Hello,

We patrol power lines, inspect structures and map land from the air. We need a six-rotor drone with folding arms and folding propellers, and expect to take 150 a year.

It must carry 5 kg. Our payloads bolt to four M4 threads on a 100 mm square and hang up to 300 mm below them. They take up to 2.5 A at battery voltage and need a data line. With full payload we want 18 minutes of hover on about 2,300 W. Our chargers suit 44.4 V nominal lithium packs. Ready to fly without payload, it should weigh no more than 11.05 kg.

The wheelbase is to be 1,290 mm, with propellers of the 23 inch class, to suit our launch frames and balancing gear. Folded, with propellers on, it must stand inside a 900 mm circle and under 700 mm high in our vans. One person must be able to unfold it and change batteries without tools.

It works outdoors from -10 to 40 °C and gets caught in showers. Landings are rough: allow 3 g at full load.

Losing one battery must not bring it down. The crew need to make it safe by hand before they go near the propellers. The pilot must be able to stop all rotors by radio even if the flight computer has hung, but a broken stop wire must never stop them in flight.

Your workshop and suppliers cover casting, machining, welding, sheet metal, plastics and rubber moulding, forming, printing, laminates, electronics, coating and the usual catalogue parts. Nobody there lays up carbon fibre.

Regards,
Flight operations

## Design

**1. What the aircraft has to lift and survive**

- I expect about 12.5 kg without payload, so 17.5 kg at take-off. Hover thrust is 17.5 × 9.81 / 6 = 29 N per rotor.
- For gusts and recovery I size each arm for 11 kg of thrust, or 108 N.
- A 3 g landing puts 17.5 × 3 × 9.81 / 2 = 258 N on each of two legs.

**2. Arms that fold downwards**

A 1,290 mm wheelbase puts neighbouring rotors 645 mm apart. The 596 mm propellers leave 49 mm between discs.

The folds sit 270 mm from the centre, and each arm reaches 427 mm beyond its fold.

- Folded sideways by 90°, they would need a circle of about 1,010 mm. Turned further in, they would only just fit 900 mm.
- Folded upwards, they would stand about 900 mm high.
- Folded down by 86°, they hang nearly 40 mm above the floor, inside a circle of about 780 mm.

Loose blades could still swing out sideways, to √(374² + 298²) = 478 mm from the middle, which needs a circle of about 960 mm. So six loose holders must come with the aircraft and stay in the van; they aren't in the model yet. Each is a foam block, 90 mm wide and hollowed to sit on the arm's tube. It fills the 36 mm between tube and blades, about 200 mm from their pivots, and a hook-and-loop strap goes round all of them. The holders lie inside the 780 mm.

**3. Metal load paths inside a plastic skin**

A round, lens-shaped body holds two packs side by side and gives six equal arm stubs. I mould it hollow in PA6 with a 1.5 mm wall.

The skin can't carry the arms. A thrust of 11 kg puts 108 × 0.395 = 43 N m at a stub's end. In a 35 mm nylon tube that is 36 MPa, close to what moist nylon bears. With a modulus of 1 GPa, a 60 mm stub would bend by more than 6°.

So six 8 mm spars of 7075 aluminium run from the hinge roots to an aluminium deck and belly plate 47 mm apart. The 60 N m at a spar's inner end becomes a 1.3 kN pull and push in those plates. Dowels set the spars, and no screwed joint of theirs clamps nylon.

**4. A fold that locks by hand**

The hinge halves share a 5 mm pin below the arm's axis. A collar with an M40 × 1.5 thread works as a union nut and draws the faces together. Five turns free it, then it slides back. An O-ring adds drag and seals the joint.

The fold sees 108 × 0.377 = 41 N m. Two class 10.9 M4 screws join root and spar, and should keep that joint shut to about 80 N m against 43.

The arm is a 30 mm 7075 tube with a 0.6 mm wall. It carries 90 MPa at the sleeve's mouth, and about 105 MPa across the rivet holes if the bond takes nothing.

**5. Direct-drive rotors**

Hover needs about 0.9 N m at 3,700 rpm. The motor gives 1.3 N m continuously and 3 N m at peak, so no gearing is needed. At 180 rpm/V, 3 N m takes 3 / 0.053 = 57 A, within the 80 A controller.

Two 626 bearings carry a 6 mm shaft. The upper one is pressed against a lip and takes the thrust. The lower one slides on a wave washer, so heat doesn't jam the pair.

Air enters under the motor, passes the coils and leaves through the cap, whose ribs act as a fan. The controller sits in the arm-end pod, on a finned aluminium floor.

The blades are PA6-GF30. They pivot on anodised bushes and swing about 90° each way. The motor's 3 N m would turn them at 6,800 rpm, and their estimated flutter speed of 7,600 rpm is only 12% above that. So the speed is governed to 6,300 rpm, which widens the gap to 21%. It limits a blade's pull to an estimated 2.3 kN, and a rotor's thrust to 11 × (6,300 / 6,800)² = 9.4 kg.

**6. Two batteries side by side electrically**

Two 12-cell, 11 Ah packs run in parallel. Two six-cell packs in series would also give 44.4 V, but losing either would stop everything.

Hover takes 2,300 / 44.4 = 52 A. One pack can supply that through its own 80 A fuse and 90 A plug. The energy is 2 × 11 × 44.4 = 977 Wh. Using 85% of it gives 21.7 minutes.

The flight controller limits the total to 150 A. That would blow the fuse of a pack left alone, so the limit drops to 75 A as soon as either pack stops delivering. Power grows with thrust to the power of 3/2, so this leaves about 17.5 × (75 / 52)^(2/3) = 22 kg of thrust.

**7. Stopping, and not stopping**

A gate on the power board cuts the pulses to all six controllers, whatever the flight controller does. A sunk arming switch in the rear wall or the radio's stop line shuts it. Only a closed contact or a driven line acts, so a broken stop wire stops nothing in flight.

**8. Legs and payload**

Fixed legs need no drive. They splay by 20° and put the payload face 387 mm above the floor. At 3 g, a 25 × 0.6 mm strut carries 258 × 0.129 = 33 N m at its socket, or about 127 MPa with the axial load. Each socket is screwed to a fork that straddles a spar.

The payload's six-pole socket has a 3 A fuse.

**9. Leads**

Each arm's loom runs inside its tube and snakes there, which gives 25 mm of slack for the fold. Its plug passes the hollow side of the spar, so an arm can be withdrawn. The phase leads loop round the pod, so the motor can be unplugged with the saddle lifted.

**Making 150 a year**

- Shell: hollow moulded, which gives six stubs without joints, then routed and drilled in a jig.
- Lid: polycarbonate formed over a raised tool.
- Deck, belly plate and hub plates: laser-cut. Dowel holes are reamed in a jig, because they locate the spars.
- Spars, pods, hubs and lid fittings: milled.
- Hinge halves, collars and motor parts: turned, then milled where needed. Bearing seats are bored in one holding.
- Tubes and battery stops: sawn and drilled.
- Wall and nose brackets, avionics tray: routed laminate.
- Mast, skid tees and lamp holders: nylon powder prints.
- Blades and lamp lenses: injection moulded, at 900 of each blade hand and 900 lenses.
- Bought: stators, magnets, controllers, bearings, packs, radio, flight controller, receiver, camera, plugs and fasteners.

**Assembly and service**

1. Bond the brackets into the shell and slide in the spars with their dowels.
2. Fit the belly plate from below, then the legs, radio, power board, flight controller and camera.
3. Screw down the deck, then the battery lugs through its windows.
4. Only now screw and seal the hinge roots, so that both plates have already set the spars.
5. Build the motors and pods on their tubes, then fit the arms and their propellers.
6. Plug the arms in through the deck, then fit packs and lid.

In the field, a catch frees the lid, which swings open by 110°. Straps and plugs release the packs. An arm comes off once it is unplugged, its collar slid back and its fold pin driven out.

**Check against the brief**

- 5 kg payload: to be tested. About 17.5 × (150 / 52)^(2/3) = 35 kg of total thrust at the 150 A limit is estimated, 2.0 times take-off weight.
- 18 minutes: to be tested; 21.7 calculated.
- 2,300 W hover: to be tested. The shafts alone take 6 × 0.9 × 387 rad/s = 2,090 W, which leaves 9% for losses in motors and controllers; these have to be worked out.
- 44.4 V: met, with 12 cells of 3.7 V in each pack.
- 11.05 kg: missed, at an estimated 12.5 kg. The aluminium spars and nylon shell are the price of having no carbon. Would you accept that, or about 11.8 kg with 9.5 Ah packs, which cut the calculated hover to 18.7 minutes? That is only 4% above your 18, so it would need a hover test first.
- 1,290 mm wheelbase and 23 inch class: met; rotor centres lie 645 mm from the middle, and propellers are 596 mm.
- Folded size: met in height, at 615 mm. The 900 mm circle is missed until the foam holders are added: about 780 mm across with the blades strapped to them, but up to 960 mm with loose blades.
- Payload mount and 300 mm drop: met, with four M4 threads on a 100 mm square, 387 mm above the floor. Two antennas hang behind the payload, and the fixed legs stand in a camera's side view.
- Payload supply and data: to be tested. Socket and fuse are rated at 3 A, which leaves little to spare over 2.5 A at 40 °C, so their derating has to be worked out.
- No tools: met for the batteries. For the arms it is to be tested, because it depends on a hand-tight collar being firm enough.
- 3 g landing: to be tested by dropping. The strut's 127 MPa, or 254 MPa if one leg takes it all, stays below the 500 MPa or so at which 7075-T6 yields. The printed tees still have to be calculated.
- One battery lost: to be tested. Hover takes 52 A through the other pack's 80 A fuse, and the 75 A limit for a single pack leaves about 22 kg of thrust. That is only 1.3 times take-off weight, so there is less for gusts.
- Making safe by hand before going near the propellers: missed. The switch lies inside the rotors' ring, so the pilot must first stop them by radio. A second stop switch must go low on a leg, where a pole can press it from outside the ring, well below the blades. Its guard against knocks in flight has to be worked out.
- Radio stop and broken wire: provided by the circuit, to be tested.
- Showers: to be tested. The hatch has a gasket and the belly has drains, but the motors are open and have no shaft seals.
- -10 to 40 °C: to be tested. The motor ring's press fit stays about 0.04 mm tight at -10 °C.

Three more weak spots need bench work. A hand-tight collar may unload on one side well below 41 N m. A hand-worked catch against unscrewing in flight is missed on each. It has to hold the collar at whatever angle hand tightening leaves it, and how has to be worked out. The collar torque that would keep the fold's faces shut has to be worked out and compared with what a hand gives, and the play left at full thrust has to be measured. The first blades need a proof pull at twice their load. Blade flutter is estimated at 7,600 rpm, 21% above the governed speed. Moist blades at 40 °C must still be spun to 7,600 rpm, because the flutter speed is only an estimate.

**Not safe to fly as modelled**

The model that follows has neither the leg switch nor the collar catches. Both hold up its release, as do the missing blade holders; the weight waits for your answer.

design.py (build123d, millimetres) builds the pieces and their assembly, and ends with product, the parts list, where each made piece names the folder of its shop programs. Its other words: bodies: what moves as one, the first standing still; joins: how the copies of a body hold; joints: a tree, each at 0 in the pose drawn; after: joints that move first; holds_by: the pair that keeps a setting, or hand, or load; stops: copies that meet at the end of a range; couples: gears, screws, belts and cables; springs: their two ends; cables: drawn only; order: each copy with the way it comes from, and how far; show: about six seconds of the product at work; yearly: how many are made in a year; spec: the ratings, loads, sizes and flows of such a product; drives: what moves each axis; tools: tool points with their payload; balances: it walks, flies, swims or balances. Part 1 of 3:

FILE: design.py
"""Six-rotor aircraft with a lens-shaped shell, folding arms and folding 23 inch propellers."""
import functools
import math

from build123d import *


UP = (Align.CENTER, Align.CENTER, Align.MIN)
DOWN = (Align.CENTER, Align.CENTER, Align.MAX)
CUT = Mode.SUBTRACT
M3_CLEAR, M4_CLEAR, M4_CLOSE, RIVET_HOLE = 3.4, 4.5, 4.1, 3.1
M4_TAP, M4_DRILL = 7.5, 9  # depths of a blind thread and its core hole
TAP_DRILL = {3: 2.5, 4: 3.3}
WIDE_WASHER = (3.2, 9, 0.8)  # ISO 7093
RIVET_HEAD = 6.3
PIN_D, PIN_L, PIN_RUN, PIN_HOLE = 3, 20, 3.1, 2.98  # ISO 8734
BOND = 0.2  # glue line

# Layout
ARMS = 6
ARM_Z = 465  # where the arm axes meet
DIHEDRAL = 2
MOTOR_AT = 647  # along the arm; the leaning rotor's centre is then 645 from the middle
ROTOR_ANGLES = (88, 97, 90, 94, 95, 76)  # from each arm; rotors 1, 3 and 5 turn clockwise
BLADE_LAGS = (1, 0, -1.5, 0, 1.5, -4)

WALL = 1.5
BELLY_Z, RIM_Z = 393, 499
BOWL = [(92, BELLY_Z), (120, 405), (143, 426), (155, 448), (159, 469), (157.5, 485), (152.5, RIM_Z), (141, 515), (116, 533)]  # radius, height
STUB_END, STUB_D, STUB_BORE, STUB_REACH, STUB_BLEND = 251.5, 35, 32.2, 70, 26  # the bore runs out where the stub widens
STUB_ROWS = [(STUB_END, 17.5, 17.5), (222, 17.5, 17.5), (190, 20, 18), (158, 25.5, 19.5), (125, 33, 21)]  # along the arm, half width, half height
NOSE_AT, NOSE_LEAN, CAMERA_HOLE = (154.5, 461), -7, 7  # the flat oval under the latch
KEEPER_AT, KEEPER_LEAN = (154.7, 492), 20
SEAT_AT, SEAT_LEAN, LEG_HOLE = (128, 414.5), -49, 38  # the leg sockets pass through the wall, in sealant
BELLY_HOLE_R, FOOT_NOTCH = 84, (89.5, 11)  # the floor is cut out, so that nothing is screwed down on nylon
SWITCH_AZIMUTH, SWITCH_AT, SWITCH_LEAN, SWITCH_HOLE = 84, (157.2, 461), -8, 12.2  # a flat in the rear wall
HATCH_R, HATCH_REAR = 140, 123
PUCK_AT, PUCK_D, PUCK_TOP, PUCK_WALL = 212, 26, 23.5, 2.5  # seats for the optional heading antennas

LID_WALL, LID_TOP, LID_FOOT, LID_TRIM, LID_SHOULDER = 1.4, 540, 152, 1, 26
CROWN = (113, 116, 3)  # half width, half length, fullness
LID_REAR, LID_REAR_LEAN, LID_REAR_EDGE = 136, 50, 36  # flat for hinges and mast
GASKET_T, GASKET_IN = 2, 0.3  # the lid's flank squeezes its upper edge by 1.1 of the 3 that the foam measures square to it

# Lid hinges
HINGE_X, HINGE_Y, HINGE_Z, LID_OPENS = 25, 143, 511, 110
POST_T, POST_R, POST_FOOT, POST_SCREW = 4.5, 3.5, (24, 10, 3), 8.5
POST_Y = 141  # middle of the foot
LEAF_W, LEAF_T, LEAF_SPAN, LEAF_SLOT, LEAF_SCREW = 22, 3, (7, 35), 5, (7, 29)

# Latch
CATCH_W, CATCH_SPAN, CATCH_H, CATCH_FLOOR, CATCH_SLOT = 20, (3, 31), 11, 4, 12
CATCH_PIVOT, CATCH_SCREWS, LEVER_SWING = (10.5, 8), (11, 27), 12
LEVER_W, LEVER_TAIL, LEVER_TOP = 11.6, 29, 12
SPRING_AT, SPRING_D, SPRING_WIRE, SPRING_FREE, SPRING_SEAT, SPRING_ENDS = 20.5, 4.4, 0.55, 9.2, 5, (2.5, 9.7)  # 5.6 N shut
KEEPER, KEEPER_SCREW = (20, 8, 5), 6.5  # wide holes in the shell let it be set by 0.7 each way

# Antenna mast; its foot is bedded in sealant
MAST_Y, MAST_D, MAST_FOOT_Z = 128, 24, 504
HEAD_D, HEAD_Z, HEAD_H, HEAD_WALL = 62, 598, 17, 1.5
MAST_SCREW, MAST_LEAD, MAST_LEAD_D = (6.5, 12.5), 20.5, 7  # on the lid's rear flat

# Arm fold; sizes along the arm count from the split, and +x is down. The collar is a union nut: it screws onto the root, and its shoulder
# draws the sleeve's barrel against the split face
FOLD_AT, FOLD_DROP, FOLD_RANGE = 270, 11, 86  # the folded arm's lamp stays 30 off the skid
FOLD_PIN, FOLD_PIN_RUN, FOLD_PIN_HOLE = 5, 5.1, 4.98  # ISO 8734
THREAD_D, THREAD_PITCH, THREAD_SPAN = 40, 1.5, (-12.5, -4.5)
BARREL_D, BARREL_L, GUIDE_D = 38.3, 12.5, 38.4  # the guide is the thread's core
PASSAGE_D, PASSAGE_END, HOLLOW_D, HOLLOW_END, THROAT_D = 28.5, -12, 34, 10, 27.4
LUG_W, LUG_TOP, LUG_L, LUG_PLAY = 10, 6.5, 5.5, 0.1
TONGUE_BACK, TONGUE_FLOOR, TONGUE_ROOM = 18.4, 8.5, 3.5  # folded, the tongue's flat back lies on the fork's floor
STOP_LAND, STOP_RELIEF = 6, (6, 1)  # the floor bears this far from the pin, on solid metal; a relief, wide and deep, keeps the tongue off the thread
SHOULDER, FLANGE_T, SPIGOT_L, SPIGOT_BORE = -17, 2, 14, 29  # the flange stands 1.5 off the moulded stub, in sealant
# The spar's tip butts on a milled seat in the root's bulkhead. Two M4 screws of class 10.9, at 3.6 N m and 5 kN each, keep it shut to 80 N m,
# twice what full thrust gives; they are reached through the fork. The spigot's slot clocks the root, and its bond only seals and steadies the stub
ROOT_SEAT, ROOT_SCREW, ROOT_SCREW_L, ROOT_HEAD_ROOM = -18, 10.5, 16, 7.6
SLEEVE_D, SLEEVE_L, SLEEVE_RIVETS = 33, 47.5, 4
COLLAR_D, COLLAR_L, COLLAR_GAP, COLLAR_BORE, COLLAR_NOSE, COLLAR_THREAD, COLLAR_TRAVEL = 44, 30, 0.3, SLEEVE_D + 0.2, 40.1, (-12, -3), 24
COLLAR_GUIDE = 7  # where its guide begins, behind the thread's run-out
FLUTES, FLUTE_D, FLUTE_DEPTH, FLUTE_L = 16, 10, 0.6, 24
SEAL_D, SEAL_CORD = 37.5, 1.5  # the O-ring lies in the thread's relief
TUBE_D, TUBE_WALL, TUBE_FROM = 30, 0.6, 16
FLANGE_TO = SHOULDER + FLANGE_T
COLLAR_FROM = FLANGE_TO + COLLAR_GAP
COLLAR_TO = COLLAR_FROM + COLLAR_L
SLEEVE_RIVET = COLLAR_TO + COLLAR_TRAVEL + RIVET_HEAD / 2  # their heads stop the collar

# Motor pod; x counts outward from the motor's axis, z from the tube's
POD_R, POD_MOUTH, POD_TUBE_END, SEAT_CORNER, NECK_W, NECK_BLEND = 35, -80, -43, 4, 45, 20
NECK_R, NECK_END, NECK_FILLET = 16.8, -37, 3
DECK_H, SINK_H, SINK_WAIST, SINK_FLOOR, CLAMP_GAP = 9, 20, 8.5, 17.2, 0.2
FIN_SLOT, FIN_PITCH, FIN_FIRST, FIN_SLOTS, FIN_WALL = 5, 6.5, -75.5, 17, 1.2  # the slots go in until this wall is left
SINK_NOTCHES, SADDLE_NOTCHES = slice(2, 15), slice(2, 8)  # those that rise through the pod's side, clear of its screws
KEEL_SLOTS, KEEL_DEPTH = 6, 13  # under the tube they take a second step inward
CHAMBER_R, CHAMBER_H, WELL_R, WELL_H, DUCT_W, WINDOW_W, BOSS_R = 31, 7, 25, 16, 20, 14, 5
SADDLE_CHAMBER_R, CHAMBER_END, CHAMBER_NECK, WELL_NECK = 33, -45, 29, 25
CLAMP_SCREWS = [(x, y) for x in (-76, -68) for y in (-19.5, 19.5)]
NOSE_SCREWS = [(25, -17), (25, 17)]
POD_RIVET, POD_DRAIN, SPOT_D = -72, -30, 7
PHASE_AT, PHASE_SLOT = -25, (24, 9)  # the motor's plug passes through it
MR60, MR60_AT, MR60_PINS = (21, 8, 12), (-18, 13, -3), 6.2  # the controller's socket
PILOT_D, PILOT_H = 18.94, 1.5
TUBE_L = MOTOR_AT + POD_TUBE_END - FOLD_AT - TUBE_FROM

# Lamp
LAMP_R, LAMP_BACK, LAMP_END, LAMP_WALL, LAMP_FLOOR, LAMP_TOP, LAMP_DRAFT = 50, 36.7, 28.5, 1.5, -12.5, 6.5, 3
LAMP_PLAN = [(22, -27.5), (55, -19), (55, 19), (22, 27.5)]
LAMP_BOARD, LAMP_BOARD_AT, LAMP_WIRES = (28, 14, 1.6), (38.5, -3.5), 2.1

# Motor
MOTOR_D, MOTOR_H = 70, 32
# 626 bearings: the upper outer ring is pressed against the lip (M7) and takes the thrust; the lower one slides (G7) on a wave washer.
# The inner rings slide onto the journal (g6), and the end screw clamps them and their spacer against the cap
BEARING_BORE, BEARING_D, BEARING_W, BEARING_RING, BEARING_SEAT, BEARING_SLIDE, JOURNAL_D = 6, 19, 6, 10.2, 18.99, 19.02, 5.99
PRELOAD_WASHER, SPACER_D, SHAFT_SHORT = (15.3, 18.6, 0.25, 1), 8.6, 0.5  # the washer's bore, outside, sheet and working height
BEARING_Z = (PILOT_H + PRELOAD_WASHER[3], 18.5)
BEARING_TOP = BEARING_Z[1] + BEARING_W
LIP_D, POST_D, POST_TOP, PEDESTAL_D, PEDESTAL_H = 16, 22.4, 25.8, 40, 8
CARRIER_H, CARRIER_PLAY, CARRIER_POCKETS, CARRIER_SPOKE = 8, 0.05, (11.3, 17.6), 7  # the stator is a ring, bonded on the base's spoked carrier
# Air comes in under the base, up through its vents and under the ring, passes the coils, and is flung out by the ribs of the cap
BASE_GAP, BASE_TOP = 1.2, 3.2
BASE_PCD, BASE_VENTS, VENT_R, VENT_SPOKE, VENT_TURN, POCKET_CORNER = 30, 6, (21, 32), 4, 30, 3.2
STATOR_D, STATOR_H, STATOR_BORE, YOKE_R, SLOTS, POLES = 62, 15, 37.5, 20.4, 24, 28
# The ring is pressed, with retaining compound, onto an unbroken skirt of the cap and against its flange. The fit tightens with heat, and is still 0.03 tight at -20 C
RING_BORE, RING_Z, RING_PRESS, CAP_Z, SKIRT_L, SKIRT_BORE, PRESS = 67, 7, 0.06, 27, 4, 63.6, 0.03
CAP_POCKETS, CAP_POCKET_R, CAP_POCKET_H, CAP_RIB, CAP_BEVEL = 8, (18.5, 31.5), 3.7, 2, 1.2
OUTLET_Z, OUTLET_H, OUTLET_D, OUTLET_R, OUTLET_SWEEP = 28, 2.4, 20, 38, 2  # the fan's outlets are sawn through the rim above the flange; the saw's size, place and travel
CAP_BOSS_R, CAP_HOLLOW, CAP_HOLLOW_AT = 4.75, (9, 17), 11.5  # the hollows are for lightness
SHAFT_HEAD, SHAFT_HEAD_H, SHAFT_FILLET, SHAFT_TAP, SHAFT_DRILL = 9.95, 1.5, 0.5, 8, 9.5

# Propeller; z counts from the motor's top
PIVOT_R, HUB_W, HUB_T, HUB_POST, HUB_CORNER, HUB_BORE, HUB_PLATE_T = 27, 18, 5.5, 25, 2, 10, 2.5
HUB_HOLLOW, HUB_FLOOR = (12.5, 15), 2.5  # under the plate
HUB_PCD, HUB_SCREW_X, HUB_EAR, EAR_T = 31, 7, (22, 36), 3
PLATE_SCREW, PLATE_TAP = 9.5, 9
# At the governed 6,300 rpm a blade pulls with 2.3 kN: 13 MPa across its eye and 48 at the edge of its reamed bore, 17 there in hover. The nylon breaks at 105 when moist
BUSH_D, EYE_R, EYE_T, EYE_BORE, NECK_L = 11.94, 14, 6, 12, 14
EYE_H, EYE_BOSS_D, EYE_RIM, EYE_RIM_FALL, EYE_DRAFT, EYE_FILLET = 13, 18.4, 3.2, 3, 2, 0.5
EYE_WASHER, WASHER_T, WAVE_T = (12.2, 18), 0.5, 1
HUB_H = HUB_T + WASHER_T + EYE_H + WAVE_T
BLADE_Z = HUB_T + WASHER_T + EYE_H / 2
HUB_SCREWS = [(sx * HUB_SCREW_X, sy * math.sqrt((HUB_PCD / 2) ** 2 - HUB_SCREW_X ** 2)) for sx in (1, -1) for sy in (1, -1)]
# Sections are a tenth of their chord thick, which keeps the tips from fluttering up to 7,600 rpm, 21% over the governed speed
BLADE_L, TIP_R, BLADE_SECTIONS = 271, 11, 34
BLADE_ROWS = [(NECK_L, EYE_R, -EYE_R, 0, EYE_T, EYE_T), (21, 15.5, -18, 5, 5.4, 3.4), (28, 17, -24, 10.5, 5, 1.5), (38, 17.5, -31, 16, 5, 1), (50, 17.5, -33, 18.5, 5, 0.9), (73, 17.5, -31.5, 18, 4.9, 0.9),
              (108, 17, -27.5, 15, 4.7, 0.9), (158, 15.5, -21.5, 11, 4, 0.9), (208, 13, -16, 8.5, 3, 0.9), (BLADE_L + 1, 9.5, -9.5, 7, 1.6, 0.9)]
PROFILE = [(0, 0), (0.1, 0.72), (0.3, 1), (0.66, 0.5), (1, 0)]  # share of the chord, and of the hump there
TONGUE_ROWS = [(NECK_L - 3, 10, 2.8, 0, 0), (22, 9, 3, 1, 5), (32, 7.5, 2.8, 2, 12), (42, 3, 1, 2.8, 16)]  # the rib that runs from the eye into the blade: half width, half height, rise, pitch

# Legs; z runs up the strut from the seat's middle
LEG_SPLAY, STRUT_D, SKID_D, SKID_L = 20, 25, 20, 450
FOAM_D, FOAM_BORE, FOAM_L, FOAM_FROM = 40, 19, 200, 27
SOCKET_D, SOCKET_NECK, SOCKET_L, SOCKET_SOLID, SOCKET_CORE, SOCKET_RIVET = 36, 28.5, 42, 10, 16, -30
SOCKET_SCREWS, SOCKET_SUNK = [(x, y) for x in (-11.5, 11.5) for y in (-6, 6)], 3.5
BACKING, CHEEKS = (32, 22, 4), (14, 42, 12)  # its cheeks straddle the spar and take the leg's fore-and-aft moment
BACKING_BOLTS = [(y, -7) for y in (-16.5, 16.5)]
SOCKET_TILT = 90 + SEAT_LEAN - LEG_SPLAY  # of its top face
LEG_L = (SEAT_AT[1] - FOAM_D / 2) / math.cos(math.radians(LEG_SPLAY))
STRUT_L = round(LEG_L - SOCKET_SOLID - SKID_D / 2 - 1)
TEE_D, TEE_BARREL, TEE_H, TEE_L, TEE_PLAY, TEE_BOSS = 30, 27, 50, 38, 0.2, 9
TEE_BOLTS = (0, 32)  # across skid and strut
STRUT_END = LEG_L - SOCKET_SOLID - STRUT_L

FLOOR_Z = BELLY_Z + WALL
RIB_T, RIB_W, RIB_FOOT, RIB_LEDGE = 2, 11, 94, 112
RIB_AZIMUTHS, NOSE_AZIMUTH = (30, 90, 150, 210, 330), 270
DECK_Z, DECK_T, DECK_R, DECK_SPOKE, DECK_SLOTS = 440, 2, 117, 12, [(16, 41), (46, 80)]  # lugs and terminal screws go in through the outer windows
DECK_WINDOW, DECK_WINDOW_AT, DECK_WINDOW_TURN = (42, 22), (92, -33), 70  # for lightness
DECK_TOP = DECK_Z + DECK_T
PACK, STRAP_Y, STRAP_W, STRAP_T = (72, 196, 78), 64, 20, 1.2
PAD, PAD_Y = (140, 30, 5), 67  # keeps the packs off the metal and the screws' heads
PACK_Z = DECK_TOP + PAD[2]
STOP_W, STOP_ANGLE, STOP_RIVETS, STOP_WINDOW = 40, (15, 20, 1.5), [(-13, 8), (13, 8)], (12, 90)  # two lengths of angle hold the packs lengthwise
STOP_PAD = (STOP_W + 4, STOP_ANGLE[1], 2)  # keeps the pouches off their edges
XT90_AT, XT90_BODY, XT90_PINS, XT90_SCREW, PRESS_NUT_HOLE = (92, 42), (10.5, 21.5), 5.5, 15, 4.2
BELLY_D, BELLY_T, DRAIN_D, DRAINS = 184, 1.5, 4, [(0, -79), (0, 79), (69, -40), (-69, 40)]  # they also vent the barometer
PAYLOAD_SQUARE, CLINCH_HOLE, CLINCH_L = 100, 7.1, 6  # payload face: four M4 standoffs on a 100 square, 2.3 proud of every head
OUTLET_AT, OUTLET_HOLE = (-65, -37), 12.2
ANTENNAS, SMA_D, SMA_PITCH, SMA_HOLE, ANTENNA_L = [(-24, 72), (24, 72)], 6.35, 0.706, 6.5, 108  # two dipoles hang behind the payload, on SMA sockets
STANDOFFS, STANDOFF_H = [(x, y) for x in (-29, 29) for y in (-22, 22)], 12
BOARD_D, BOARD_T, XT60_AT = 132, 2, 49
TERMINAL_R, TERMINAL_AZIMUTHS, TERMINAL_SIZE = 56.5, (20, 40), (10, 10, 6)  # plus and minus of one pack; the other's are mirrored
XT60_PINS, TERMINAL_PINS = 7.2, 4.435  # pitches of the XT60I socket and the M5 terminal
BOARD_Z = BELLY_Z + STANDOFF_H
BOARD_TOP = BOARD_Z + BOARD_T
DAMPER_H, TRAY, TRAY_T = 12, (68, 64), 1.5
TRAY_Z = BOARD_TOP + DAMPER_H
CONTROLLER, CONTROLLER_PORTS = (46, 82, 15), (-30, 10, 32)
# The radio's flat base is screwed onto the belly plate with heat paste. The plate lies in the open air, and sheds the 5 W at 13 K in flight and 25 K in still air
RADIO, RADIO_SCREWS, RADIO_TAP, RADIO_SMA, RADIO_PORT_Z = (48, 50, 9), [(x, y) for x in (-19, 19) for y in (-17, 17)], 6, 18, 4.5
SIGNAL_PLUG, POWER_PLUG, PAYLOAD_PLUG, RADIO_PLUG, SWITCH_PLUG = (-9, -58), (9, -58), (-49, -30), (-6, 60), (10, 59)
CAMERA, CAMERA_BACK, CAMERA_SEAL, CAMERA_GAP = 19, 9, 8, 1.2
PAYLOAD_NUTS = [(x * PAYLOAD_SQUARE / 2, y * PAYLOAD_SQUARE / 2) for x in (-1, 1) for y in (-1, 1)]

SPAR_T, SPAR_WEB, SPAR_RIM, SPAR_CORNER, SPAR_HALF = 8, 1.2, 2, 3.2, 14.8
SPAR_PLAY, SPAR_LEAD = 0.1, 0.5  # in the slots of root and leg backing; both sides of the spar are faced, to 0.02
SPAR_TOE, SPAR_TOE_H, SPAR_HEEL, SPAR_FACE, SPAR_STEP = 62, 8, 84.5, 94, 123  # radii, and the toe's height
# A dowel in each seat sets the spar in reamed holes of belly plate and deck; the screws on either side of it have ordinary clearance
SPAR_PINS, SPAR_SCREW = (73, 105), 7
DOWEL_D, DOWEL_L, DOWEL_OUT, DOWEL_HOLE, DOWEL_SLIP = 4, 10, 3, 3.98, 4.05  # ISO 8734
SPAR_FOOT_SCREWS, SPAR_DECK_SCREWS = ((r - SPAR_SCREW, r + SPAR_SCREW) for r in SPAR_PINS)
SPAR_KINKS, SPAR_RIB, SPAR_HOLES, SPAR_HOLE_D = (158, 167), 5, (182, 201, 220), 15  # along the arm; a rib ties the flanges where they turn
SPAR_TIP, SPAR_BOSS, SPAR_BOSS_L, SPAR_RAMP = FOLD_AT + ROOT_SEAT, 8.3, 14, 14  # each flange swells to a boss for its root screw


# ---------------------------------------------------------------- places

def polar(r, angle):
    return r * math.cos(math.radians(angle)), r * math.sin(math.radians(angle))


def flat_on_shell(azimuth, at, lean):
    """A face of shell or lid: x across, y up its slope, z out of it."""
    return Rot(0, 0, azimuth + 90) * Pos(0, -at[0], at[1]) * Rot(90 - lean, 0, 0)


ARM = [Pos(0, 0, ARM_Z) * Rot(0, 0, 360 / ARMS * k) * Rot(0, -DIHEDRAL, 0) for k in range(ARMS)]
FOLD = [a * Pos(FOLD_AT, 0, 0) * Rot(0, 90, 0) for a in ARM]
POD = [a * Pos(MOTOR_AT, 0, 0) for a in ARM]
MOTOR = [p * Pos(0, 0, DECK_H) for p in POD]
ROTOR = [m * Rot(0, 0, angle) for m, angle in zip(MOTOR, ROTOR_ANGLES)]
HUB = [r * Pos(0, 0, MOTOR_H) for r in ROTOR]
PIVOT = [h * Rot(0, 0, turn) * Pos(PIVOT_R, 0, 0) * Rot(0, 0, side * lag) for h, lag in zip(HUB, BLADE_LAGS) for turn, side in ((0, 1), (180, -1))]
PUCK = [ARM[k] * Pos(PUCK_AT, 0, 0) for k in (0, 3)]
NOSE = flat_on_shell(270, NOSE_AT, NOSE_LEAN)
KEEPER_FLAT = flat_on_shell(270, KEEPER_AT, KEEPER_LEAN)
SWITCH_FLAT = flat_on_shell(SWITCH_AZIMUTH, SWITCH_AT, SWITCH_LEAN)
SEAT = [flat_on_shell(azimuth, SEAT_AT, SEAT_LEAN) * Pos(0, 0, -SOCKET_SUNK) for azimuth in (0, 180)]
LEG = [Rot(0, 0, azimuth) * Pos(SEAT_AT[0], 0, SEAT_AT[1]) * Rot(0, -LEG_SPLAY, 0) for azimuth in (0, 180)]
FOOT = [leg * Pos(0, 0, -LEG_L) for leg in LEG]
SEAT_ON_LEG = LEG[0].inverse() * SEAT[0]
FLANK = flat_on_shell(270, (LID_FOOT, RIM_Z), math.degrees(math.atan2(LID_FOOT - CROWN[1], LID_TOP - RIM_Z)))
REAR = flat_on_shell(90, (LID_REAR, RIM_Z), LID_REAR_LEAN)
LEAF_PIN = (REAR.inverse() * Pos(0, HINGE_Y, HINGE_Z)).position
POST_H = HINGE_Z - RIM_Z + (LEAF_PIN.Z - LEAF_T - POST_R) / math.cos(math.radians(90 + LID_REAR_LEAN - LID_OPENS)) + POST_R  # the open lid lies on its top
BLADE_FOLD = math.degrees(math.atan2(HUB_W / 2 - HUB_CORNER, HUB_POST / 2 - HUB_CORNER - PIVOT_R)
                          - math.asin((EYE_R + HUB_CORNER) / math.hypot(HUB_W / 2 - HUB_CORNER, HUB_POST / 2 - HUB_CORNER - PIVOT_R)))
FLIP = Rot(180, 0, 0)
RADIAL = [Rot(0, 0, 360 / ARMS * k) for k in range(ARMS)]
SPAR = [radial * Rot(90, 0, 0) * Pos(0, 0, -SPAR_T / 2) for radial in RADIAL]
FOOT_SCREWS, DECK_SCREWS, FOOT_PINS, DECK_PINS = ([polar(r, 360 / ARMS * k) for k in range(ARMS) for r in radii] for radii in (SPAR_FOOT_SCREWS, SPAR_DECK_SCREWS, SPAR_PINS[:1], SPAR_PINS[1:]))
SPAR_DOWELS = [Pos(SPAR_PINS[0], 0, BELLY_Z) * FLIP, Pos(SPAR_PINS[1], 0, DECK_Z)]
FOLDED = Pos(FOLD_DROP, 0, 0) * Rot(0, FOLD_RANGE, 0)
BACKED = [seat * Pos(0, 0, -BACKING[2]) for seat in SEAT]
TERMINALS = [(side * x, y) for side in (-1, 1) for x, y in (polar(TERMINAL_R, azimuth) for azimuth in TERMINAL_AZIMUTHS)]
TERMINAL_TURNS = [90 - side * (90 - azimuth) for side in (-1, 1) for azimuth in TERMINAL_AZIMUTHS]
LUG = [Pos(x, y, BOARD_TOP + TERMINAL_SIZE[2]) * Rot(0, 0, 90 - math.copysign(90 - TERMINAL_AZIMUTHS[0], x)) for x, y in TERMINALS]
MOTOR_SOCKET = Pos(*MR60_AT) * Rot(0, 90, 0)
STOP = [Rot(0, 0, turn) * Pos(0, PACK[1] / 2 + STOP_PAD[2], DECK_TOP) for turn in (0, 180)]
ROUND_SLEEVE = [Rot(0, 0, 360 / SLEEVE_RIVETS * k) * Rot(0, 90, 0) for k in range(SLEEVE_RIVETS)]


# ---------------------------------------------------------------- sketches

def broken(points):
    """The corners of a turned outline; a third number breaks that corner by a chamfer."""
    out = []
    for k, p in enumerate(points):
        if len(p) == 2:
            out.append(p)
            continue
        for q in (points[k - 1], points[(k + 1) % len(points)]):
            share = p[2] / math.dist(p[:2], q[:2])
            out.append((p[0] + (q[0] - p[0]) * share, p[1] + (q[1] - p[1]) * share))
    return out


def half_section(points, plane=Plane.XZ):
    with BuildSketch(plane) as sketch:
        with BuildLine():
            Polyline(*broken(points), close=True)
        make_face()
    return sketch.sketch


def rounded_polygon(points, corner, z=0):
    with BuildSketch(Plane.XY.offset(z)) as sketch:
        add(half_section(points, Plane.XY))
        fillet(sketch.vertices(), corner)
    return sketch.sketch


def flatted_disc(r, front, rear, z=0, corner=8):
    with BuildSketch(Plane.XY.offset(z)) as sketch:
        Circle(r)
        with Locations((0, (rear - front) / 2)):
            Rectangle(3 * r, front + rear, mode=Mode.INTERSECT)
        fillet(sketch.vertices().filter_by(lambda v: abs(v.Y) > 1), corner)
    return sketch.sketch


def sectors(radii, count, spoke, corner, z=0, turn=0):
    """Windows between the spokes of a wheel."""
    with BuildSketch(Plane.XY.offset(z)) as sketch:
        Circle(radii[1])
        Circle(radii[0], mode=CUT)
        with PolarLocations(radii[1] / 2 + 1, count, start_angle=turn):
            Rectangle(radii[1], spoke, mode=CUT)
        fillet(sketch.vertices(), corner)
    return sketch.sketch


def spar_slot(mouth, floor, plane):
    """The section of a slot that takes the spar, with its lead-in."""
    half = (SPAR_T + SPAR_PLAY) / 2
    flank = [(half + SPAR_LEAD, mouth), (half, mouth + SPAR_LEAD), (half, floor)]
    return half_section([*flank, *((-x, z) for x, z in flank[::-1])], plane)


# ---------------------------------------------------------------- body and lid

@functools.cache
def bowl(inset):
    """Points on the body's meridian, set in from the skin."""
    curve = Edge.make_spline([Vector(r, z) for r, z in BOWL])
    points = [(p.X - t.Y * inset, p.Y + t.X * inset) for p, t in ((curve @ (k / 16), curve % (k / 16)) for k in range(17))]
    return [(points[0][0] + inset / 5, BELLY_Z + inset), *points[1:]]


def stub_skin(inset):
    with BuildPart() as stub:
        for k, (along, wide, high) in enumerate(STUB_ROWS):
            with BuildSketch(Plane.YZ.offset(along - inset * (k == 0))):
                Ellipse(wide - inset, high - inset)
        loft()
    return stub.part


@functools.cache
def body_skin(inset=0):
    """The closed body with its six stubs, as the mould gives it."""
    meridian = bowl(inset)
    with BuildPart() as skin:
        with BuildSketch(Plane.YZ):
            with BuildLine():
                Spline(*meridian)
                Polyline(meridian[-1], (0, meridian[-1][1]), (0, meridian[0][1]), meridian[0])
            make_face()
        revolve(axis=Axis.Z)
        with Locations(ARM):
            add(stub_skin(inset))
        roots = skin.edges().filter_by(GeomType.BSPLINE).filter_by(lambda e: abs(e.center().X) > 20 and 140 < math.hypot(e.center().X, e.center().Y) < 165)
        fillet(roots, STUB_BLEND + inset)
        split(bisect_by=Plane.XY.offset(RIM_Z - inset), keep=Keep.BOTTOM)
        with Locations(NOSE * Pos(0, 0, -inset)):
            Box(90, 70, 10, align=UP, mode=CUT)
        with Locations(KEEPER_FLAT * Pos(0, 0, -inset)):
            Box(50, 24, 5, align=UP, mode=CUT)
        with Locations(SWITCH_FLAT * Pos(0, 0, -inset)):
            Box(44, 32, 5, align=UP, mode=CUT)
    return skin.part


def body_holes():
    """Place on the outer face (z points out), diameter and depth of each drilled hole."""
    return [*[(a * Pos(STUB_END, 0, 0) * Rot(0, 90, 0), STUB_BORE, STUB_REACH) for a in ARM],
            *[(leg * Pos(0, 0, -10) * FLIP, LEG_HOLE, 24) for leg in LEG],
            *[(Pos(x + dx, POST_Y, RIM_Z), M3_CLEAR, 3) for x in (-HINGE_X, HINGE_X) for dx in (-POST_SCREW, POST_SCREW)],
            *[(KEEPER_FLAT * Pos(x, 0, 0), M4_CLEAR, 4) for x in (-KEEPER_SCREW, KEEPER_SCREW)],
            (NOSE, CAMERA_HOLE, 4), (SWITCH_FLAT, SWITCH_HOLE, 4)]


def belly_opening():
    with BuildSketch(Plane.XY.offset(BELLY_Z)) as sketch:
        Circle(BELLY_HOLE_R)
        with PolarLocations(FOOT_NOTCH[0] - 10, ARMS):
            RectangleRounded(20, FOOT_NOTCH[1], 3.2)
    return sketch.sketch


def make_body_shell():
    with BuildPart() as shell:
        add(body_skin())
        add(body_skin(WALL), mode=CUT)
        extrude(flatted_disc(HATCH_R, 2 * HATCH_R, HATCH_REAR, RIM_Z - 2 * WALL), amount=3 * WALL, mode=CUT)
        extrude(belly_opening(), amount=2 * WALL, both=True, mode=CUT)
        add([place * Solid.make_cylinder(d / 2, depth + 2, Plane.XY.offset(-depth)) for place, d, depth in body_holes()], mode=CUT)
    return shell.part


def crown_line(wide, long, fullness, z):
    turns = [2 * math.pi * (k + 10) / 40 for k in range(40)]
    reach = [(abs(math.cos(t) / wide) ** fullness + abs(math.sin(t) / long) ** fullness) ** (-1 / fullness) for t in turns]
    return Wire([Edge.make_spline([Vector(r * math.cos(t), r * math.sin(t), z) for r, t in zip(reach, turns)], periodic=True, parameters=list(range(41)))])


@functools.cache
def lid_skin(inset=0):
    flank = 1.3 * inset
    with BuildPart() as skin:
        foot = crown_line(LID_FOOT - flank, LID_FOOT - flank, 2, RIM_Z)
        crown = crown_line(CROWN[0] - 0.4 * inset, CROWN[1] - 0.4 * inset, CROWN[2], LID_TOP - inset)
        loft([Face(foot), Face(crown)], ruled=True)
        split(bisect_by=Plane(REAR).offset(-inset), keep=Keep.BOTTOM)
        fillet(skin.edges().filter_by(lambda e: RIM_Z + 9 < e.center().Z < LID_TOP - 9), LID_REAR_EDGE - inset)
        fillet(skin.faces().sort_by(Axis.Z)[-1].edges(), LID_SHOULDER - inset)
    return skin.part


def lid_holes():
    return [*[(REAR * Pos(x + dx, LEAF_SCREW[1], 0), M3_CLEAR) for x in (-HINGE_X, HINGE_X) for dx in (-LEAF_SCREW[0], LEAF_SCREW[0])],
            *[(REAR * Pos(x, MAST_SCREW[1], 0), M3_CLEAR) for x in (-MAST_SCREW[0], MAST_SCREW[0])],
            (REAR * Pos(0, MAST_LEAD, 0), MAST_LEAD_D),
            *[(FLANK * Pos(0, y, 0), M3_CLEAR) for y in CATCH_SCREWS]]


def lid_outline():
    return flatted_disc(LID_FOOT - LID_TRIM, 2 * LID_FOOT, LID_REAR - 1.3 * LID_TRIM, RIM_Z - 1, LID_REAR_EDGE + 4)


def make_lid():
    with BuildPart() as lid:
        add(lid_skin())
        add(lid_skin(LID_WALL), mode=CUT)
        extrude(lid_outline(), amount=LID_TOP - RIM_Z + 2, mode=Mode.INTERSECT)
        for place, d in lid_holes():
            with Locations(place):
                Cylinder(d / 2, 6, mode=CUT)
    return lid.part


def make_hatch_gasket():
    with BuildPart() as gasket:
        with BuildSketch():
            add(Pos(0, 0, -RIM_Z - GASKET_T) * lid_skin(GASKET_IN / 1.3).split(Plane.XY.offset(RIM_Z + GASKET_T)).faces().sort_by(Axis.Z)[0])
        extrude(amount=GASKET_T, dir=(0, 0, 1))
        extrude(flatted_disc(HATCH_R + 1, 2 * HATCH_R, HATCH_REAR + 1), amount=GASKET_T, mode=CUT)
    return gasket.part


def make_hinge_post():
    y = HINGE_Y - POST_Y
    with BuildPart() as post:
        with BuildSketch():
            with Locations((0, 0.5)):
                RectangleRounded(POST_FOOT[0], POST_FOOT[1], 2)
            with Locations((-POST_SCREW, 0), (POST_SCREW, 0)):
                Circle(M3_CLEAR / 2, mode=CUT)
        extrude(amount=POST_FOOT[2])
        with BuildSketch(Plane.YZ):
            with Locations((y, 0)):
                Rectangle(2 * POST_R, POST_H - POST_R, align=(Align.CENTER, Align.MIN))
            with Locations((y, POST_H - POST_R)):
                Circle(POST_R)
            with Locations((y, HINGE_Z - RIM_Z)):
                Circle(PIN_RUN / 2, mode=CUT)
        extrude(amount=POST_T / 2, both=True)
    return post.part


def make_hinge_leaf():
    y, z = LEAF_PIN.Y, LEAF_PIN.Z
    with BuildPart() as leaf:
        with BuildSketch(Plane.YZ) as side:
            with BuildLine():
                Polyline((y - POST_R, z), (LEAF_SPAN[0], 0), (LEAF_SPAN[1], 0), (LEAF_SPAN[1], LEAF_T), (y + POST_R + 7, LEAF_T), (y + POST_R, z))
                ThreePointArc((y + POST_R, z), (y, z + POST_R), (y - POST_R, z))
            make_face()
            fillet(side.vertices().sort_by_distance((y + POST_R + 7, LEAF_T))[0], 4.5)
            with Locations((y, z)):
                Circle(PIN_HOLE / 2, mode=CUT)
        extrude(amount=LEAF_W / 2, both=True)
        with Locations((0, y, LEAF_T)):
            Box(LEAF_SLOT, 60, 30, align=UP, mode=CUT)
        with Locations([(x, LEAF_SCREW[1], 0) for x in (-LEAF_SCREW[0], LEAF_SCREW[0])]):
            Cylinder(M3_CLEAR / 2, 10, mode=CUT)
    return leaf.part


def make_latch_base():
    with BuildPart() as base:
        with BuildSketch():
            with Locations((0, sum(CATCH_SPAN) / 2)):
                RectangleRounded(CATCH_W, CATCH_SPAN[1] - CATCH_SPAN[0], 3)
        extrude(amount=CATCH_H)
        with Locations((0, 0, CATCH_FLOOR)):
            Box(CATCH_SLOT, 80, CATCH_H, align=UP, mode=CUT)
        with Locations((0, SPRING_AT, SPRING_ENDS[0])):
            Cylinder(SPRING_SEAT / 2, CATCH_H, align=UP, mode=CUT)
        with Locations([(0, y, 0) for y in CATCH_SCREWS]):
            Cylinder(1.5, CATCH_FLOOR, align=UP, mode=CUT)
        with Locations((0, *CATCH_PIVOT)):
            Cylinder(PIN_HOLE / 2, CATCH_W, rotation=(0, 90, 0), mode=CUT)
    return base.part


def lever_outline():
    """Side view of the latch lever: heel and tail stop it on the base, and the hook, ramped on both sides, goes under the keeper."""
    def on_keeper(y, z):
        p = (FLANK.inverse() * KEEPER_FLAT * Pos(0, y, z)).position
        return p.Y, p.Z
    y, z = CATCH_PIVOT
    swing, edge, face = math.radians(LEVER_SWING), KEEPER[1] / 2, KEEPER[2] + 1.6
    tail = z + (CATCH_FLOOR - z + (LEVER_TAIL - y) * math.sin(swing)) / math.cos(swing)
    return [(CATCH_SPAN[0] + 0.5, CATCH_FLOOR), (y - 4, CATCH_FLOOR), (y + 2, CATCH_FLOOR + 1), (y + 5, tail), (LEVER_TAIL, tail), (LEVER_TAIL, LEVER_TOP), (y - 5, LEVER_TOP),
            on_keeper(edge + 2, face + 2.5), on_keeper(-edge - 2.5, face + 2.5), on_keeper(-edge - 4, face), on_keeper(-edge - 2.3, 2), on_keeper(-edge - 1.8, 2), on_keeper(-edge - 0.15, 3.6),
            on_keeper(-edge - 0.15, face), on_keeper(edge + 1.5, face)]


def lever_side():
    corners = lever_outline()
    with BuildSketch(Plane.YZ) as side:
        with BuildLine():
            Polyline(*corners, close=True)
        make_face()
        for corner in corners[-2:]:
            fillet(side.vertices().sort_by_distance(corner)[0], 1.55)
    return side.sketch


def make_latch_lever():
    with BuildPart() as lever:
        extrude(lever_side(), amount=LEVER_W / 2, both=True)
        with Locations((0, *CATCH_PIVOT)):
            Cylinder(PIN_RUN / 2, LEVER_W, rotation=(0, 90, 0), mode=CUT)
        with Locations((0, SPRING_AT, SPRING_ENDS[1])):
            Cylinder(SPRING_SEAT / 2, 4, align=DOWN, mode=CUT)
    return lever.part


def make_latch_spring():
    with BuildPart() as spring:
        Cylinder(SPRING_D / 2, SPRING_ENDS[1] - SPRING_ENDS[0], align=UP)
        Cylinder(SPRING_D / 2 - SPRING_WIRE, SPRING_ENDS[1], align=UP, mode=CUT)
    return spring.part


def make_latch_keeper():
    with BuildPart() as keeper:
        with BuildSketch():
            RectangleRounded(KEEPER[0], KEEPER[1], 1.5)
            with Locations((-KEEPER_SCREW, 0), (KEEPER_SCREW, 0)):
                Circle(1.5, mode=CUT)
        extrude(amount=KEEPER[2])
    return keeper.part


def make_antenna_mast():
    rear = Pos(0, -MAST_Y, -MAST_FOOT_Z) * REAR
    top, r, dish = HEAD_Z - MAST_FOOT_Z, MAST_D / 2, HEAD_D / 2
    seat = dish - HEAD_WALL - BOND
    with BuildPart() as mast:
        revolve(half_section([(0, 0), (r, 0), (r, top - 11), (r + 9, top - 7), (dish - 2, top - 1.5), (dish - 2, top - 1), (dish, top - 1), (dish, top), (seat, top), (seat, top + 4, 0.5), (seat - 1.5, top + 4),
                              (seat - 1.5, top + 1), (25, top + 1), (25, top - 2.5), (r + 8.3, top - 5.4), (r - 1.6, top - 9.8), (r - 1.6, 28), (0, 28)]), axis=Axis.Z)
        with Locations((0, -2, 12)):
            Cylinder(5, 23, align=UP, mode=CUT)
        split(bisect_by=Plane(rear), keep=Keep.TOP)
        with Locations(rear * Pos(0, MAST_LEAD, 0)):
            Cylinder(MAST_LEAD_D / 2, 16, mode=CUT)
        with Locations([rear * Pos(x, MAST_SCREW[1], 0) for x in (-MAST_SCREW[0], MAST_SCREW[0])]):
            Cylinder(1.15, 9.5, align=UP, mode=CUT)
    return mast.part


def make_antenna_cap():
    with BuildPart() as cap:
        Cylinder(HEAD_D / 2, HEAD_H, align=UP)
        fillet(cap.edges().group_by(Axis.Z)[-1], 3)
        Cylinder(HEAD_D / 2 - HEAD_WALL, HEAD_H - HEAD_WALL, align=UP, mode=CUT)
    return cap.part


def make_antenna_puck():
    with BuildPart() as puck:
        with Locations((0, 0, PUCK_TOP)):
            Cylinder(PUCK_D / 2, 12, align=DOWN)
        fillet(puck.edges().group_by(Axis.Z)[-1], 1.5)
        with Locations((0, 0, PUCK_TOP - PUCK_WALL)):
            Cylinder(PUCK_D / 2 - PUCK_WALL, 12, align=DOWN, mode=CUT)
        with Locations(Pos(-PUCK_AT, 0, 0)):
            add(stub_skin(-BOND), mode=CUT)
    return puck.part


# ---------------------------------------------------------------- inside the body

def rib_outline(top):
    """A wall bracket in its radial plane, up to that height."""
    outer, inner = bowl(WALL + BOND), bowl(WALL + RIB_W)
    with BuildSketch() as sketch:
        with BuildLine():
            Spline(*outer)
            Polyline(outer[-1], (0, outer[-1][1]), (0, outer[0][1]), outer[0])
        make_face()
        with Locations((RIB_FOOT, BELLY_Z)):
            Rectangle(80, top - BELLY_Z, align=Align.MIN, mode=Mode.INTERSECT)
        with BuildLine():
            Polyline((RIB_FOOT, FLOOR_Z + 9), (RIB_LEDGE, DECK_Z - 11), (RIB_LEDGE, DECK_Z), (HATCH_R - 2, DECK_Z), (HATCH_R - 2, DECK_Z + 4), *inner[9:13], (inner[12][0], RIM_Z + 9), (80, RIM_Z + 9), (80, FLOOR_Z + 9), close=True)
        make_face(mode=CUT)
        with Locations((119, 424)):
            Circle(6, mode=CUT)
    return sketch.sketch


def make_wall_bracket():
    with BuildPart() as bracket:
        extrude(rib_outline(RIM_Z - WALL - 2), amount=RIB_T / 2, both=True)
    return bracket.part


def make_nose_bracket():
    with BuildPart() as bracket:
        extrude(rib_outline(DECK_Z - 0.01), amount=RIB_T / 2, both=True)
    return bracket.part


def on_spar(place, x, y, z):
    """Radius and height of a point in the first spar's plane."""
    p = (place * Pos(x, y, z)).position
    return p.X, p.Z


def on_arm(along, z):
    return on_spar(ARM[0], along, 0, z)


def on_seat(y, z=0):
    return on_spar(BACKED[0], 0, y, z)


def spar_outline():
    seat, low, high = CHEEKS[1] / 2, on_arm(SPAR_KINKS[1], -SPAR_HALF), on_arm(SPAR_KINKS[0], SPAR_HALF)
    rounded = [((SPAR_STEP, DECK_Z), 6), ((SPAR_FACE, BELLY_Z + SPAR_TOE_H), 15), (low, 16), (high, 24)]
    with BuildSketch() as sketch:
        add(half_section([(SPAR_TOE, BELLY_Z), (SPAR_HEEL, BELLY_Z), on_seat(-seat), on_seat(seat), (150, 444.5), low, (*on_arm(SPAR_TIP, -SPAR_HALF), SPAR_LEAD), (*on_arm(SPAR_TIP, SPAR_HALF), SPAR_LEAD), high,
                          (SPAR_STEP, DECK_Z + 8.5), (SPAR_STEP, DECK_Z), (SPAR_FACE, DECK_Z, 1), (SPAR_FACE, BELLY_Z + SPAR_TOE_H), (SPAR_TOE, BELLY_Z + SPAR_TOE_H, 1)], Plane.XY))
        for corner, radius in rounded:
            fillet(sketch.vertices().sort_by_distance(corner)[0], radius)
    return sketch.sketch


def spar_pockets():
    """The outer one runs out at the tip, so that the arm's plug passes the spar inside the root."""
    half, boss = SPAR_HALF - SPAR_RIM, SPAR_HALF - SPAR_BOSS
    tip = [(SPAR_TIP - SPAR_BOSS_L - SPAR_RAMP, half), (SPAR_TIP - SPAR_BOSS_L, boss), (SPAR_TIP + 6, boss)]
    corners = [[(97.5, 419.5), (108, 420.5), (113, 418), (120, 425), (116, 429), (97.5, 429)],
               [(129.5, 450.5), (142, 442), (149, 447.5), on_arm(SPAR_KINKS[1] - SPAR_RIB / 2 - 1, -half - 0.5), on_arm(SPAR_KINKS[0] - SPAR_RIB / 2, half - 4)],
               [on_arm(along, z) for along, z in ((SPAR_KINKS[1] + SPAR_RIB / 2, -half), *((along, -z) for along, z in tip), *tip[::-1], (SPAR_KINKS[0] + SPAR_RIB / 2 + 1, half))]]
    return [rounded_polygon(points, SPAR_CORNER, SPAR_WEB) for points in corners]


def spar_threads():
    """The M4 holes in the spar's edge, with z out of it: the thread's depth, and that of the core hole."""
    grip = ROOT_SCREW_L - (PASSAGE_END - ROOT_SEAT)
    holes = [*((Pos(r, 0, DECK_Z), M4_TAP, M4_DRILL) for r in SPAR_DECK_SCREWS), *((Pos(r, 0, BELLY_Z) * FLIP, SPAR_TOE_H + 1.5, SPAR_TOE_H + 3) for r in SPAR_FOOT_SCREWS),
             *((FOLD[0] * Pos(x, 0, ROOT_SEAT), grip + 1.2, grip + 2.5) for x in (-ROOT_SCREW, ROOT_SCREW))]
    return [(SPAR[0].inverse() * place, *sizes) for place, *sizes in holes]


def spar_dowel_holes():
    """Place and depth; the foot's goes through."""
    return [(SPAR[0].inverse() * place, depth) for place, depth in zip(SPAR_DOWELS, (SPAR_TOE_H + 2, M4_DRILL))]


def make_arm_spar():
    with BuildPart() as spar:
        extrude(spar_outline(), amount=SPAR_T, dir=(0, 0, 1))
        for pocket in spar_pockets():
            extrude(pocket, amount=SPAR_T, dir=(0, 0, 1), mode=CUT)
        with Locations([on_arm(along, 0) for along in SPAR_HOLES]):
            Cylinder(SPAR_HOLE_D / 2, SPAR_T, align=UP, mode=CUT)
        with Locations([on_seat(y, z) for y, z in BACKING_BOLTS]):
            Cylinder(M4_CLOSE / 2, SPAR_T, align=UP, mode=CUT)
        for place, tapped, drilled in spar_threads():
            with Locations(place):
                Cylinder(2, tapped, align=DOWN, mode=CUT)
                Cylinder(TAP_DRILL[4] / 2, drilled, align=DOWN, mode=CUT)
        for place, depth in spar_dowel_holes():
            with Locations(place):
                Cylinder(DOWEL_HOLE / 2, depth, align=DOWN, mode=CUT)
    return spar.part


SOCKET_NUTS = [(side * XT90_AT[0], XT90_AT[1] + end * XT90_SCREW) for side in (-1, 1) for end in (-1, 1)]
STOP_HOLES = [tuple((place * Pos(x, y)).position)[:2] for place in STOP for x, y in STOP_RIVETS]


def make_battery_deck():
    with BuildPart() as deck:
        with BuildSketch():
            Circle(DECK_R)
            for radii in DECK_SLOTS:
                add(sectors(radii, ARMS, DECK_SPOKE, 3), mode=CUT)
            with GridLocations(0, 2 * STOP_WINDOW[1], 1, 2):
                SlotOverall(STOP_W, STOP_WINDOW[0], mode=CUT)
            with GridLocations(2 * PACK[0] + 4, 2 * STRAP_Y, 2, 2):
                SlotOverall(STRAP_W + 6, 4, rotation=90, mode=CUT)
            for side in (-1, 1):
                with Locations((side * XT90_AT[0], XT90_AT[1])):
                    RectangleRounded(XT90_BODY[0] + 0.5, XT90_BODY[1] + 0.5, 1.2, mode=CUT)
                with Locations(Pos(side * DECK_WINDOW_AT[0], DECK_WINDOW_AT[1]) * Rot(0, 0, side * DECK_WINDOW_TURN)):
                    SlotOverall(*DECK_WINDOW, mode=CUT)
            for places, d in ((SOCKET_NUTS, PRESS_NUT_HOLE), (DECK_SCREWS, M4_CLEAR), (DECK_PINS, DOWEL_SLIP), (STOP_HOLES, RIVET_HOLE)):
                with Locations(places):
                    Circle(d / 2, mode=CUT)
        extrude(amount=DECK_T)
    return deck.part


def make_battery_stop():
    foot, high, wall = STOP_ANGLE
    with BuildPart() as stop:
        with BuildSketch(Plane.YZ):
            Rectangle(foot, wall, align=Align.MIN)
            Rectangle(wall, high, align=Align.MIN)
        extrude(amount=STOP_W / 2, both=True)
        with Locations(STOP_RIVETS):
            Cylinder(RIVET_HOLE / 2, wall, align=UP, mode=CUT)
    return stop.part


def make_battery_pad():
    with BuildPart() as pad:
        with BuildSketch():
            RectangleRounded(*PAD[:2], 6)
        extrude(amount=PAD[2])
    return pad.part


def make_stop_pad():
    with BuildPart() as pad:
        with BuildSketch():
            RectangleRounded(*STOP_PAD[:2], 2)
        extrude(amount=STOP_PAD[2])
    return pad.part


def make_belly_plate():
    with BuildPart() as plate:
        with BuildSketch():
            Circle(BELLY_D / 2)
            for places, d in ((STANDOFFS + RADIO_SCREWS, M3_CLEAR), (FOOT_SCREWS, M4_CLEAR), (FOOT_PINS, DOWEL_SLIP), (PAYLOAD_NUTS, CLINCH_HOLE),
                              ([OUTLET_AT], OUTLET_HOLE), (ANTENNAS, SMA_HOLE), (DRAINS, DRAIN_D)):
                with Locations(places):
                    Circle(d / 2, mode=CUT)
        extrude(amount=BELLY_T)
    return plate.part


def make_avionics_tray():
    with BuildPart() as tray:
        with BuildSketch():
            RectangleRounded(*TRAY, 8)
            with Locations(STANDOFFS):
                Circle(M3_CLEAR / 2, mode=CUT)
            RectangleRounded(28, 40, 5, mode=CUT)
        extrude(amount=TRAY_T)
    return tray.part

def make_power_board():
    with BuildPart() as board:
        Cylinder(BOARD_D / 2, BOARD_T, align=UP)
        with Locations(STANDOFFS):
            Cylinder(1.6, BOARD_T, align=UP, mode=CUT)
        with BuildSketch():
            with PolarLocations(XT60_AT, ARMS):
                with GridLocations(0, XT60_PINS, 1, 2):
                    Circle(1.35)
                with Locations((3.65, 0)):
                    SlotOverall(2, 1, rotation=90)
                with Locations((6, -6.75), (6, 6.75)):
                    SlotOverall(1.7, 0.6)
            with Locations([Pos(x, y) * Rot(0, 0, turn) for (x, y), turn in zip(TERMINALS, TERMINAL_TURNS)]):
                with GridLocations(TERMINAL_PINS, TERMINAL_PINS, 3, 3):
                    Circle(0.93)
        extrude(amount=BOARD_T, mode=CUT)
    return board.part


def make_camera_bracket():
    with BuildPart() as bracket:
        with BuildSketch():
            RectangleRounded(32, 22, 4)
            Circle(6.3, mode=CUT)
        extrude(amount=-2)
        with GridLocations(CAMERA + 2.2, 0, 2, 1):
            Box(2, 12, CAMERA_BACK + 12, align=DOWN)
        with Locations((0, 0, BOND / 2 - CAMERA_GAP - CAMERA_BACK - 6)):
            Cylinder(1.2, 30, rotation=(0, 90, 0), mode=CUT)
    return bracket.part


# ---------------------------------------------------------------- arm

SPIGOT_R, SPIGOT_FLOOR = STUB_BORE / 2 - BOND, ROOT_SEAT - 0.5
THREAD_LEAD = (THREAD_D - BARREL_D) / 2
ROOT_SECTION = [(SPIGOT_R, SHOULDER - SPIGOT_L, 0.5), (SPIGOT_R, SHOULDER), (COLLAR_D / 2, SHOULDER, 0.8), (COLLAR_D / 2, FLANGE_TO, 0.2), (SEAL_D / 2, FLANGE_TO), (SEAL_D / 2, THREAD_SPAN[0]),
                (THREAD_D / 2, THREAD_SPAN[0]), (THREAD_D / 2, THREAD_SPAN[1] - THREAD_LEAD), (BARREL_D / 2, THREAD_SPAN[1]), (BARREL_D / 2, LUG_L, 2),
                (LUG_TOP, LUG_L), (LUG_TOP, SPIGOT_FLOOR), (SPIGOT_BORE / 2, SPIGOT_FLOOR), (SPIGOT_BORE / 2, SHOULDER - SPIGOT_L, 0.3)]
SLEEVE_SECTION = [(BARREL_D / 2, -LUG_L, LUG_L + BARREL_D / 2 - TONGUE_BACK), (BARREL_D / 2, BARREL_L, 0.3), (SLEEVE_D / 2, BARREL_L), (SLEEVE_D / 2, SLEEVE_L, 0.6),
                  ((TUBE_D + BOND) / 2, SLEEVE_L, 0.5), ((TUBE_D + BOND) / 2, TUBE_FROM), (LUG_TOP, TUBE_FROM), (LUG_TOP, -LUG_L)]
COLLAR_SECTION = [(COLLAR_D / 2, COLLAR_FROM, 0.2), (COLLAR_D / 2, COLLAR_TO, 1.2), (COLLAR_BORE / 2, COLLAR_TO), (COLLAR_BORE / 2, BARREL_L, 0.4), (GUIDE_D / 2, BARREL_L), (GUIDE_D / 2, COLLAR_GUIDE),
                  (COLLAR_NOSE / 2, COLLAR_GUIDE), (COLLAR_NOSE / 2, COLLAR_THREAD[1]),
                  (THREAD_D / 2, COLLAR_THREAD[1]), (THREAD_D / 2, COLLAR_THREAD[0]), (COLLAR_NOSE / 2, COLLAR_THREAD[0]), (COLLAR_NOSE / 2, COLLAR_FROM, 0.4)]
FLUTE_AT = COLLAR_D / 2 - FLUTE_DEPTH + FLUTE_D / 2


def fold_passage(d, z=0, high=None):
    """The way for the leads over the fold's pin; high: how far it reaches above the axis, if not to the wall."""
    with BuildSketch(Plane.XY.offset(z)) as sketch:
        Circle(d / 2)
        with Locations((LUG_TOP, 0)):
            Rectangle(LUG_TOP + (high or d), 2 * d, align=(Align.MAX, Align.CENTER), mode=Mode.INTERSECT)
        fillet(sketch.vertices().filter_by(lambda v: abs(v.Y) > 1), 3.5)
    return sketch.sketch


def root_window():
    """The leads and their plug pass the bulkhead between the two screws."""
    return fold_passage(PASSAGE_D, SPIGOT_FLOOR, LUG_TOP)


def root_head_room():
    """The lower screw's head lies under the fork's floor."""
    with BuildSketch(Plane.XY.offset(PASSAGE_END)) as sketch:
        with Locations((ROOT_SCREW / 2, 0)):
            SlotCenterToCenter(ROOT_SCREW, ROOT_HEAD_ROOM)
    return sketch.sketch


def make_hinge_root():
    floor = TONGUE_BACK - FOLD_DROP
    with BuildPart() as root:
        revolve(half_section(ROOT_SECTION), axis=Axis.Z)
        for opening in (fold_passage(HOLLOW_D, PASSAGE_END), root_window(), root_head_room()):
            extrude(opening, amount=20, mode=CUT)
        with Locations((LUG_TOP, 0, 0)):
            Box(40, 50, LUG_L, align=(Align.MAX, Align.CENTER, Align.MIN), mode=CUT)
        with Locations(FOLDED * Pos(floor, 0, 0)):
            Box(20, LUG_W + 2 * LUG_PLAY, 24, align=(Align.MAX, Align.CENTER, Align.CENTER), mode=CUT)
        with BuildSketch(FOLDED * Pos(floor + STOP_RELIEF[1], 0, STOP_LAND + STOP_RELIEF[0] / 2) * Rot(0, -90, 0)):
            SlotCenterToCenter(LUG_W, STOP_RELIEF[0], rotation=90)
        extrude(amount=20, mode=CUT)
        extrude(spar_slot(SHOULDER - SPIGOT_L, ROOT_SEAT, Plane.YZ), amount=STUB_D, both=True, mode=CUT)
        with Locations((FOLD_DROP, 0, 0)):
            Cylinder(FOLD_PIN_HOLE / 2, 50, rotation=(90, 0, 0), mode=CUT)
        with Locations((-ROOT_SCREW, 0, PASSAGE_END), (ROOT_SCREW, 0, PASSAGE_END)):
            Cylinder(M4_CLEAR / 2, PASSAGE_END - ROOT_SEAT, align=DOWN, mode=CUT)
    return root.part


def make_hinge_sleeve():
    with BuildPart() as sleeve:
        revolve(half_section(SLEEVE_SECTION), axis=Axis.Z)
        extrude(fold_passage(HOLLOW_D, -LUG_L), amount=LUG_L + HOLLOW_END, mode=CUT)
        extrude(fold_passage(THROAT_D), amount=TUBE_FROM, mode=CUT)
        with Locations((TONGUE_ROOM, 0, 0)):
            Box(40, 50, LUG_L, align=(Align.MAX, Align.CENTER, Align.MAX), mode=CUT)
        with Locations([(TONGUE_ROOM, y, TONGUE_FLOOR) for y in (-LUG_W / 2 - 10, LUG_W / 2 + 10)]):
            Box(20, 20, 20, align=(Align.MIN, Align.CENTER, Align.MAX), mode=CUT)
        with Locations((TONGUE_BACK, 0, 0)):
            Box(5, 20, 40, align=(Align.MIN, Align.CENTER, Align.CENTER), mode=CUT)
        with Locations((FOLD_DROP, 0, 0)):
            Cylinder(FOLD_PIN_RUN / 2, 50, rotation=(90, 0, 0), mode=CUT)
        with Locations([Pos(0, 0, SLEEVE_RIVET) * place for place in ROUND_SLEEVE]):
            Cylinder(RIVET_HOLE / 2, SLEEVE_D, align=UP, mode=CUT)
    return sleeve.part


def make_lock_collar():
    with BuildPart() as collar:
        revolve(half_section(COLLAR_SECTION), axis=Axis.Z)
        with BuildSketch(Plane.XY.offset(COLLAR_TO)):
            with PolarLocations(FLUTE_AT, FLUTES):
                Circle(FLUTE_D / 2)
        extrude(amount=-FLUTE_L, mode=CUT)
    return collar.part


TUBE_HOLES = [*(Pos(0, 0, SLEEVE_RIVET - TUBE_FROM) * place for place in ROUND_SLEEVE), Pos(0, 0, TUBE_L + POD_RIVET - POD_TUBE_END) * ROUND_SLEEVE[0]]


def make_arm_tube():
    with BuildPart() as tube:
        Cylinder(TUBE_D / 2, TUBE_L, align=UP)
        Cylinder(TUBE_D / 2 - TUBE_WALL, TUBE_L, align=UP, mode=CUT)
        with Locations(TUBE_HOLES):
            Cylinder(RIVET_HOLE / 2, TUBE_D, align=UP, mode=CUT)
    return tube.part


# ---------------------------------------------------------------- motor pod and lamp

def pod_outline(z=0, past=0):
    with BuildSketch(Plane.XY.offset(z)) as sketch:
        Circle(POD_R)
        Rectangle(past - POD_MOUTH, NECK_W, align=(Align.MAX, Align.CENTER))
        fillet(sketch.vertices().filter_by(lambda v: -POD_R < v.X < 0), NECK_BLEND)
    return sketch.sketch


FIN_X = [FIN_FIRST + FIN_PITCH * k for k in range(FIN_SLOTS)]


def fin_ends(places, hollow_r, depth=0):
    """The centres of the slots' round ends, a wall away from the round hollow and from the tube's seat at that depth."""
    keep = FIN_WALL + FIN_SLOT / 2
    neck = math.sqrt((TUBE_D / 2 + FIN_WALL) ** 2 - depth ** 2) + FIN_SLOT / 2
    return [(x, math.sqrt(max((hollow_r + keep) ** 2 - x ** 2, neck ** 2 * (x < 0)))) for x in places]


SADDLE_SLOTS, SIDE_SLOTS = fin_ends(FIN_X[SADDLE_NOTCHES], SADDLE_CHAMBER_R), fin_ends(FIN_X[SINK_NOTCHES], CHAMBER_R)
FLANK_SLOTS = {depth: fin_ends(FIN_X[:count], WELL_R, depth) for depth, count in ((SINK_WAIST, FIN_SLOTS), (KEEL_DEPTH, KEEL_SLOTS))}
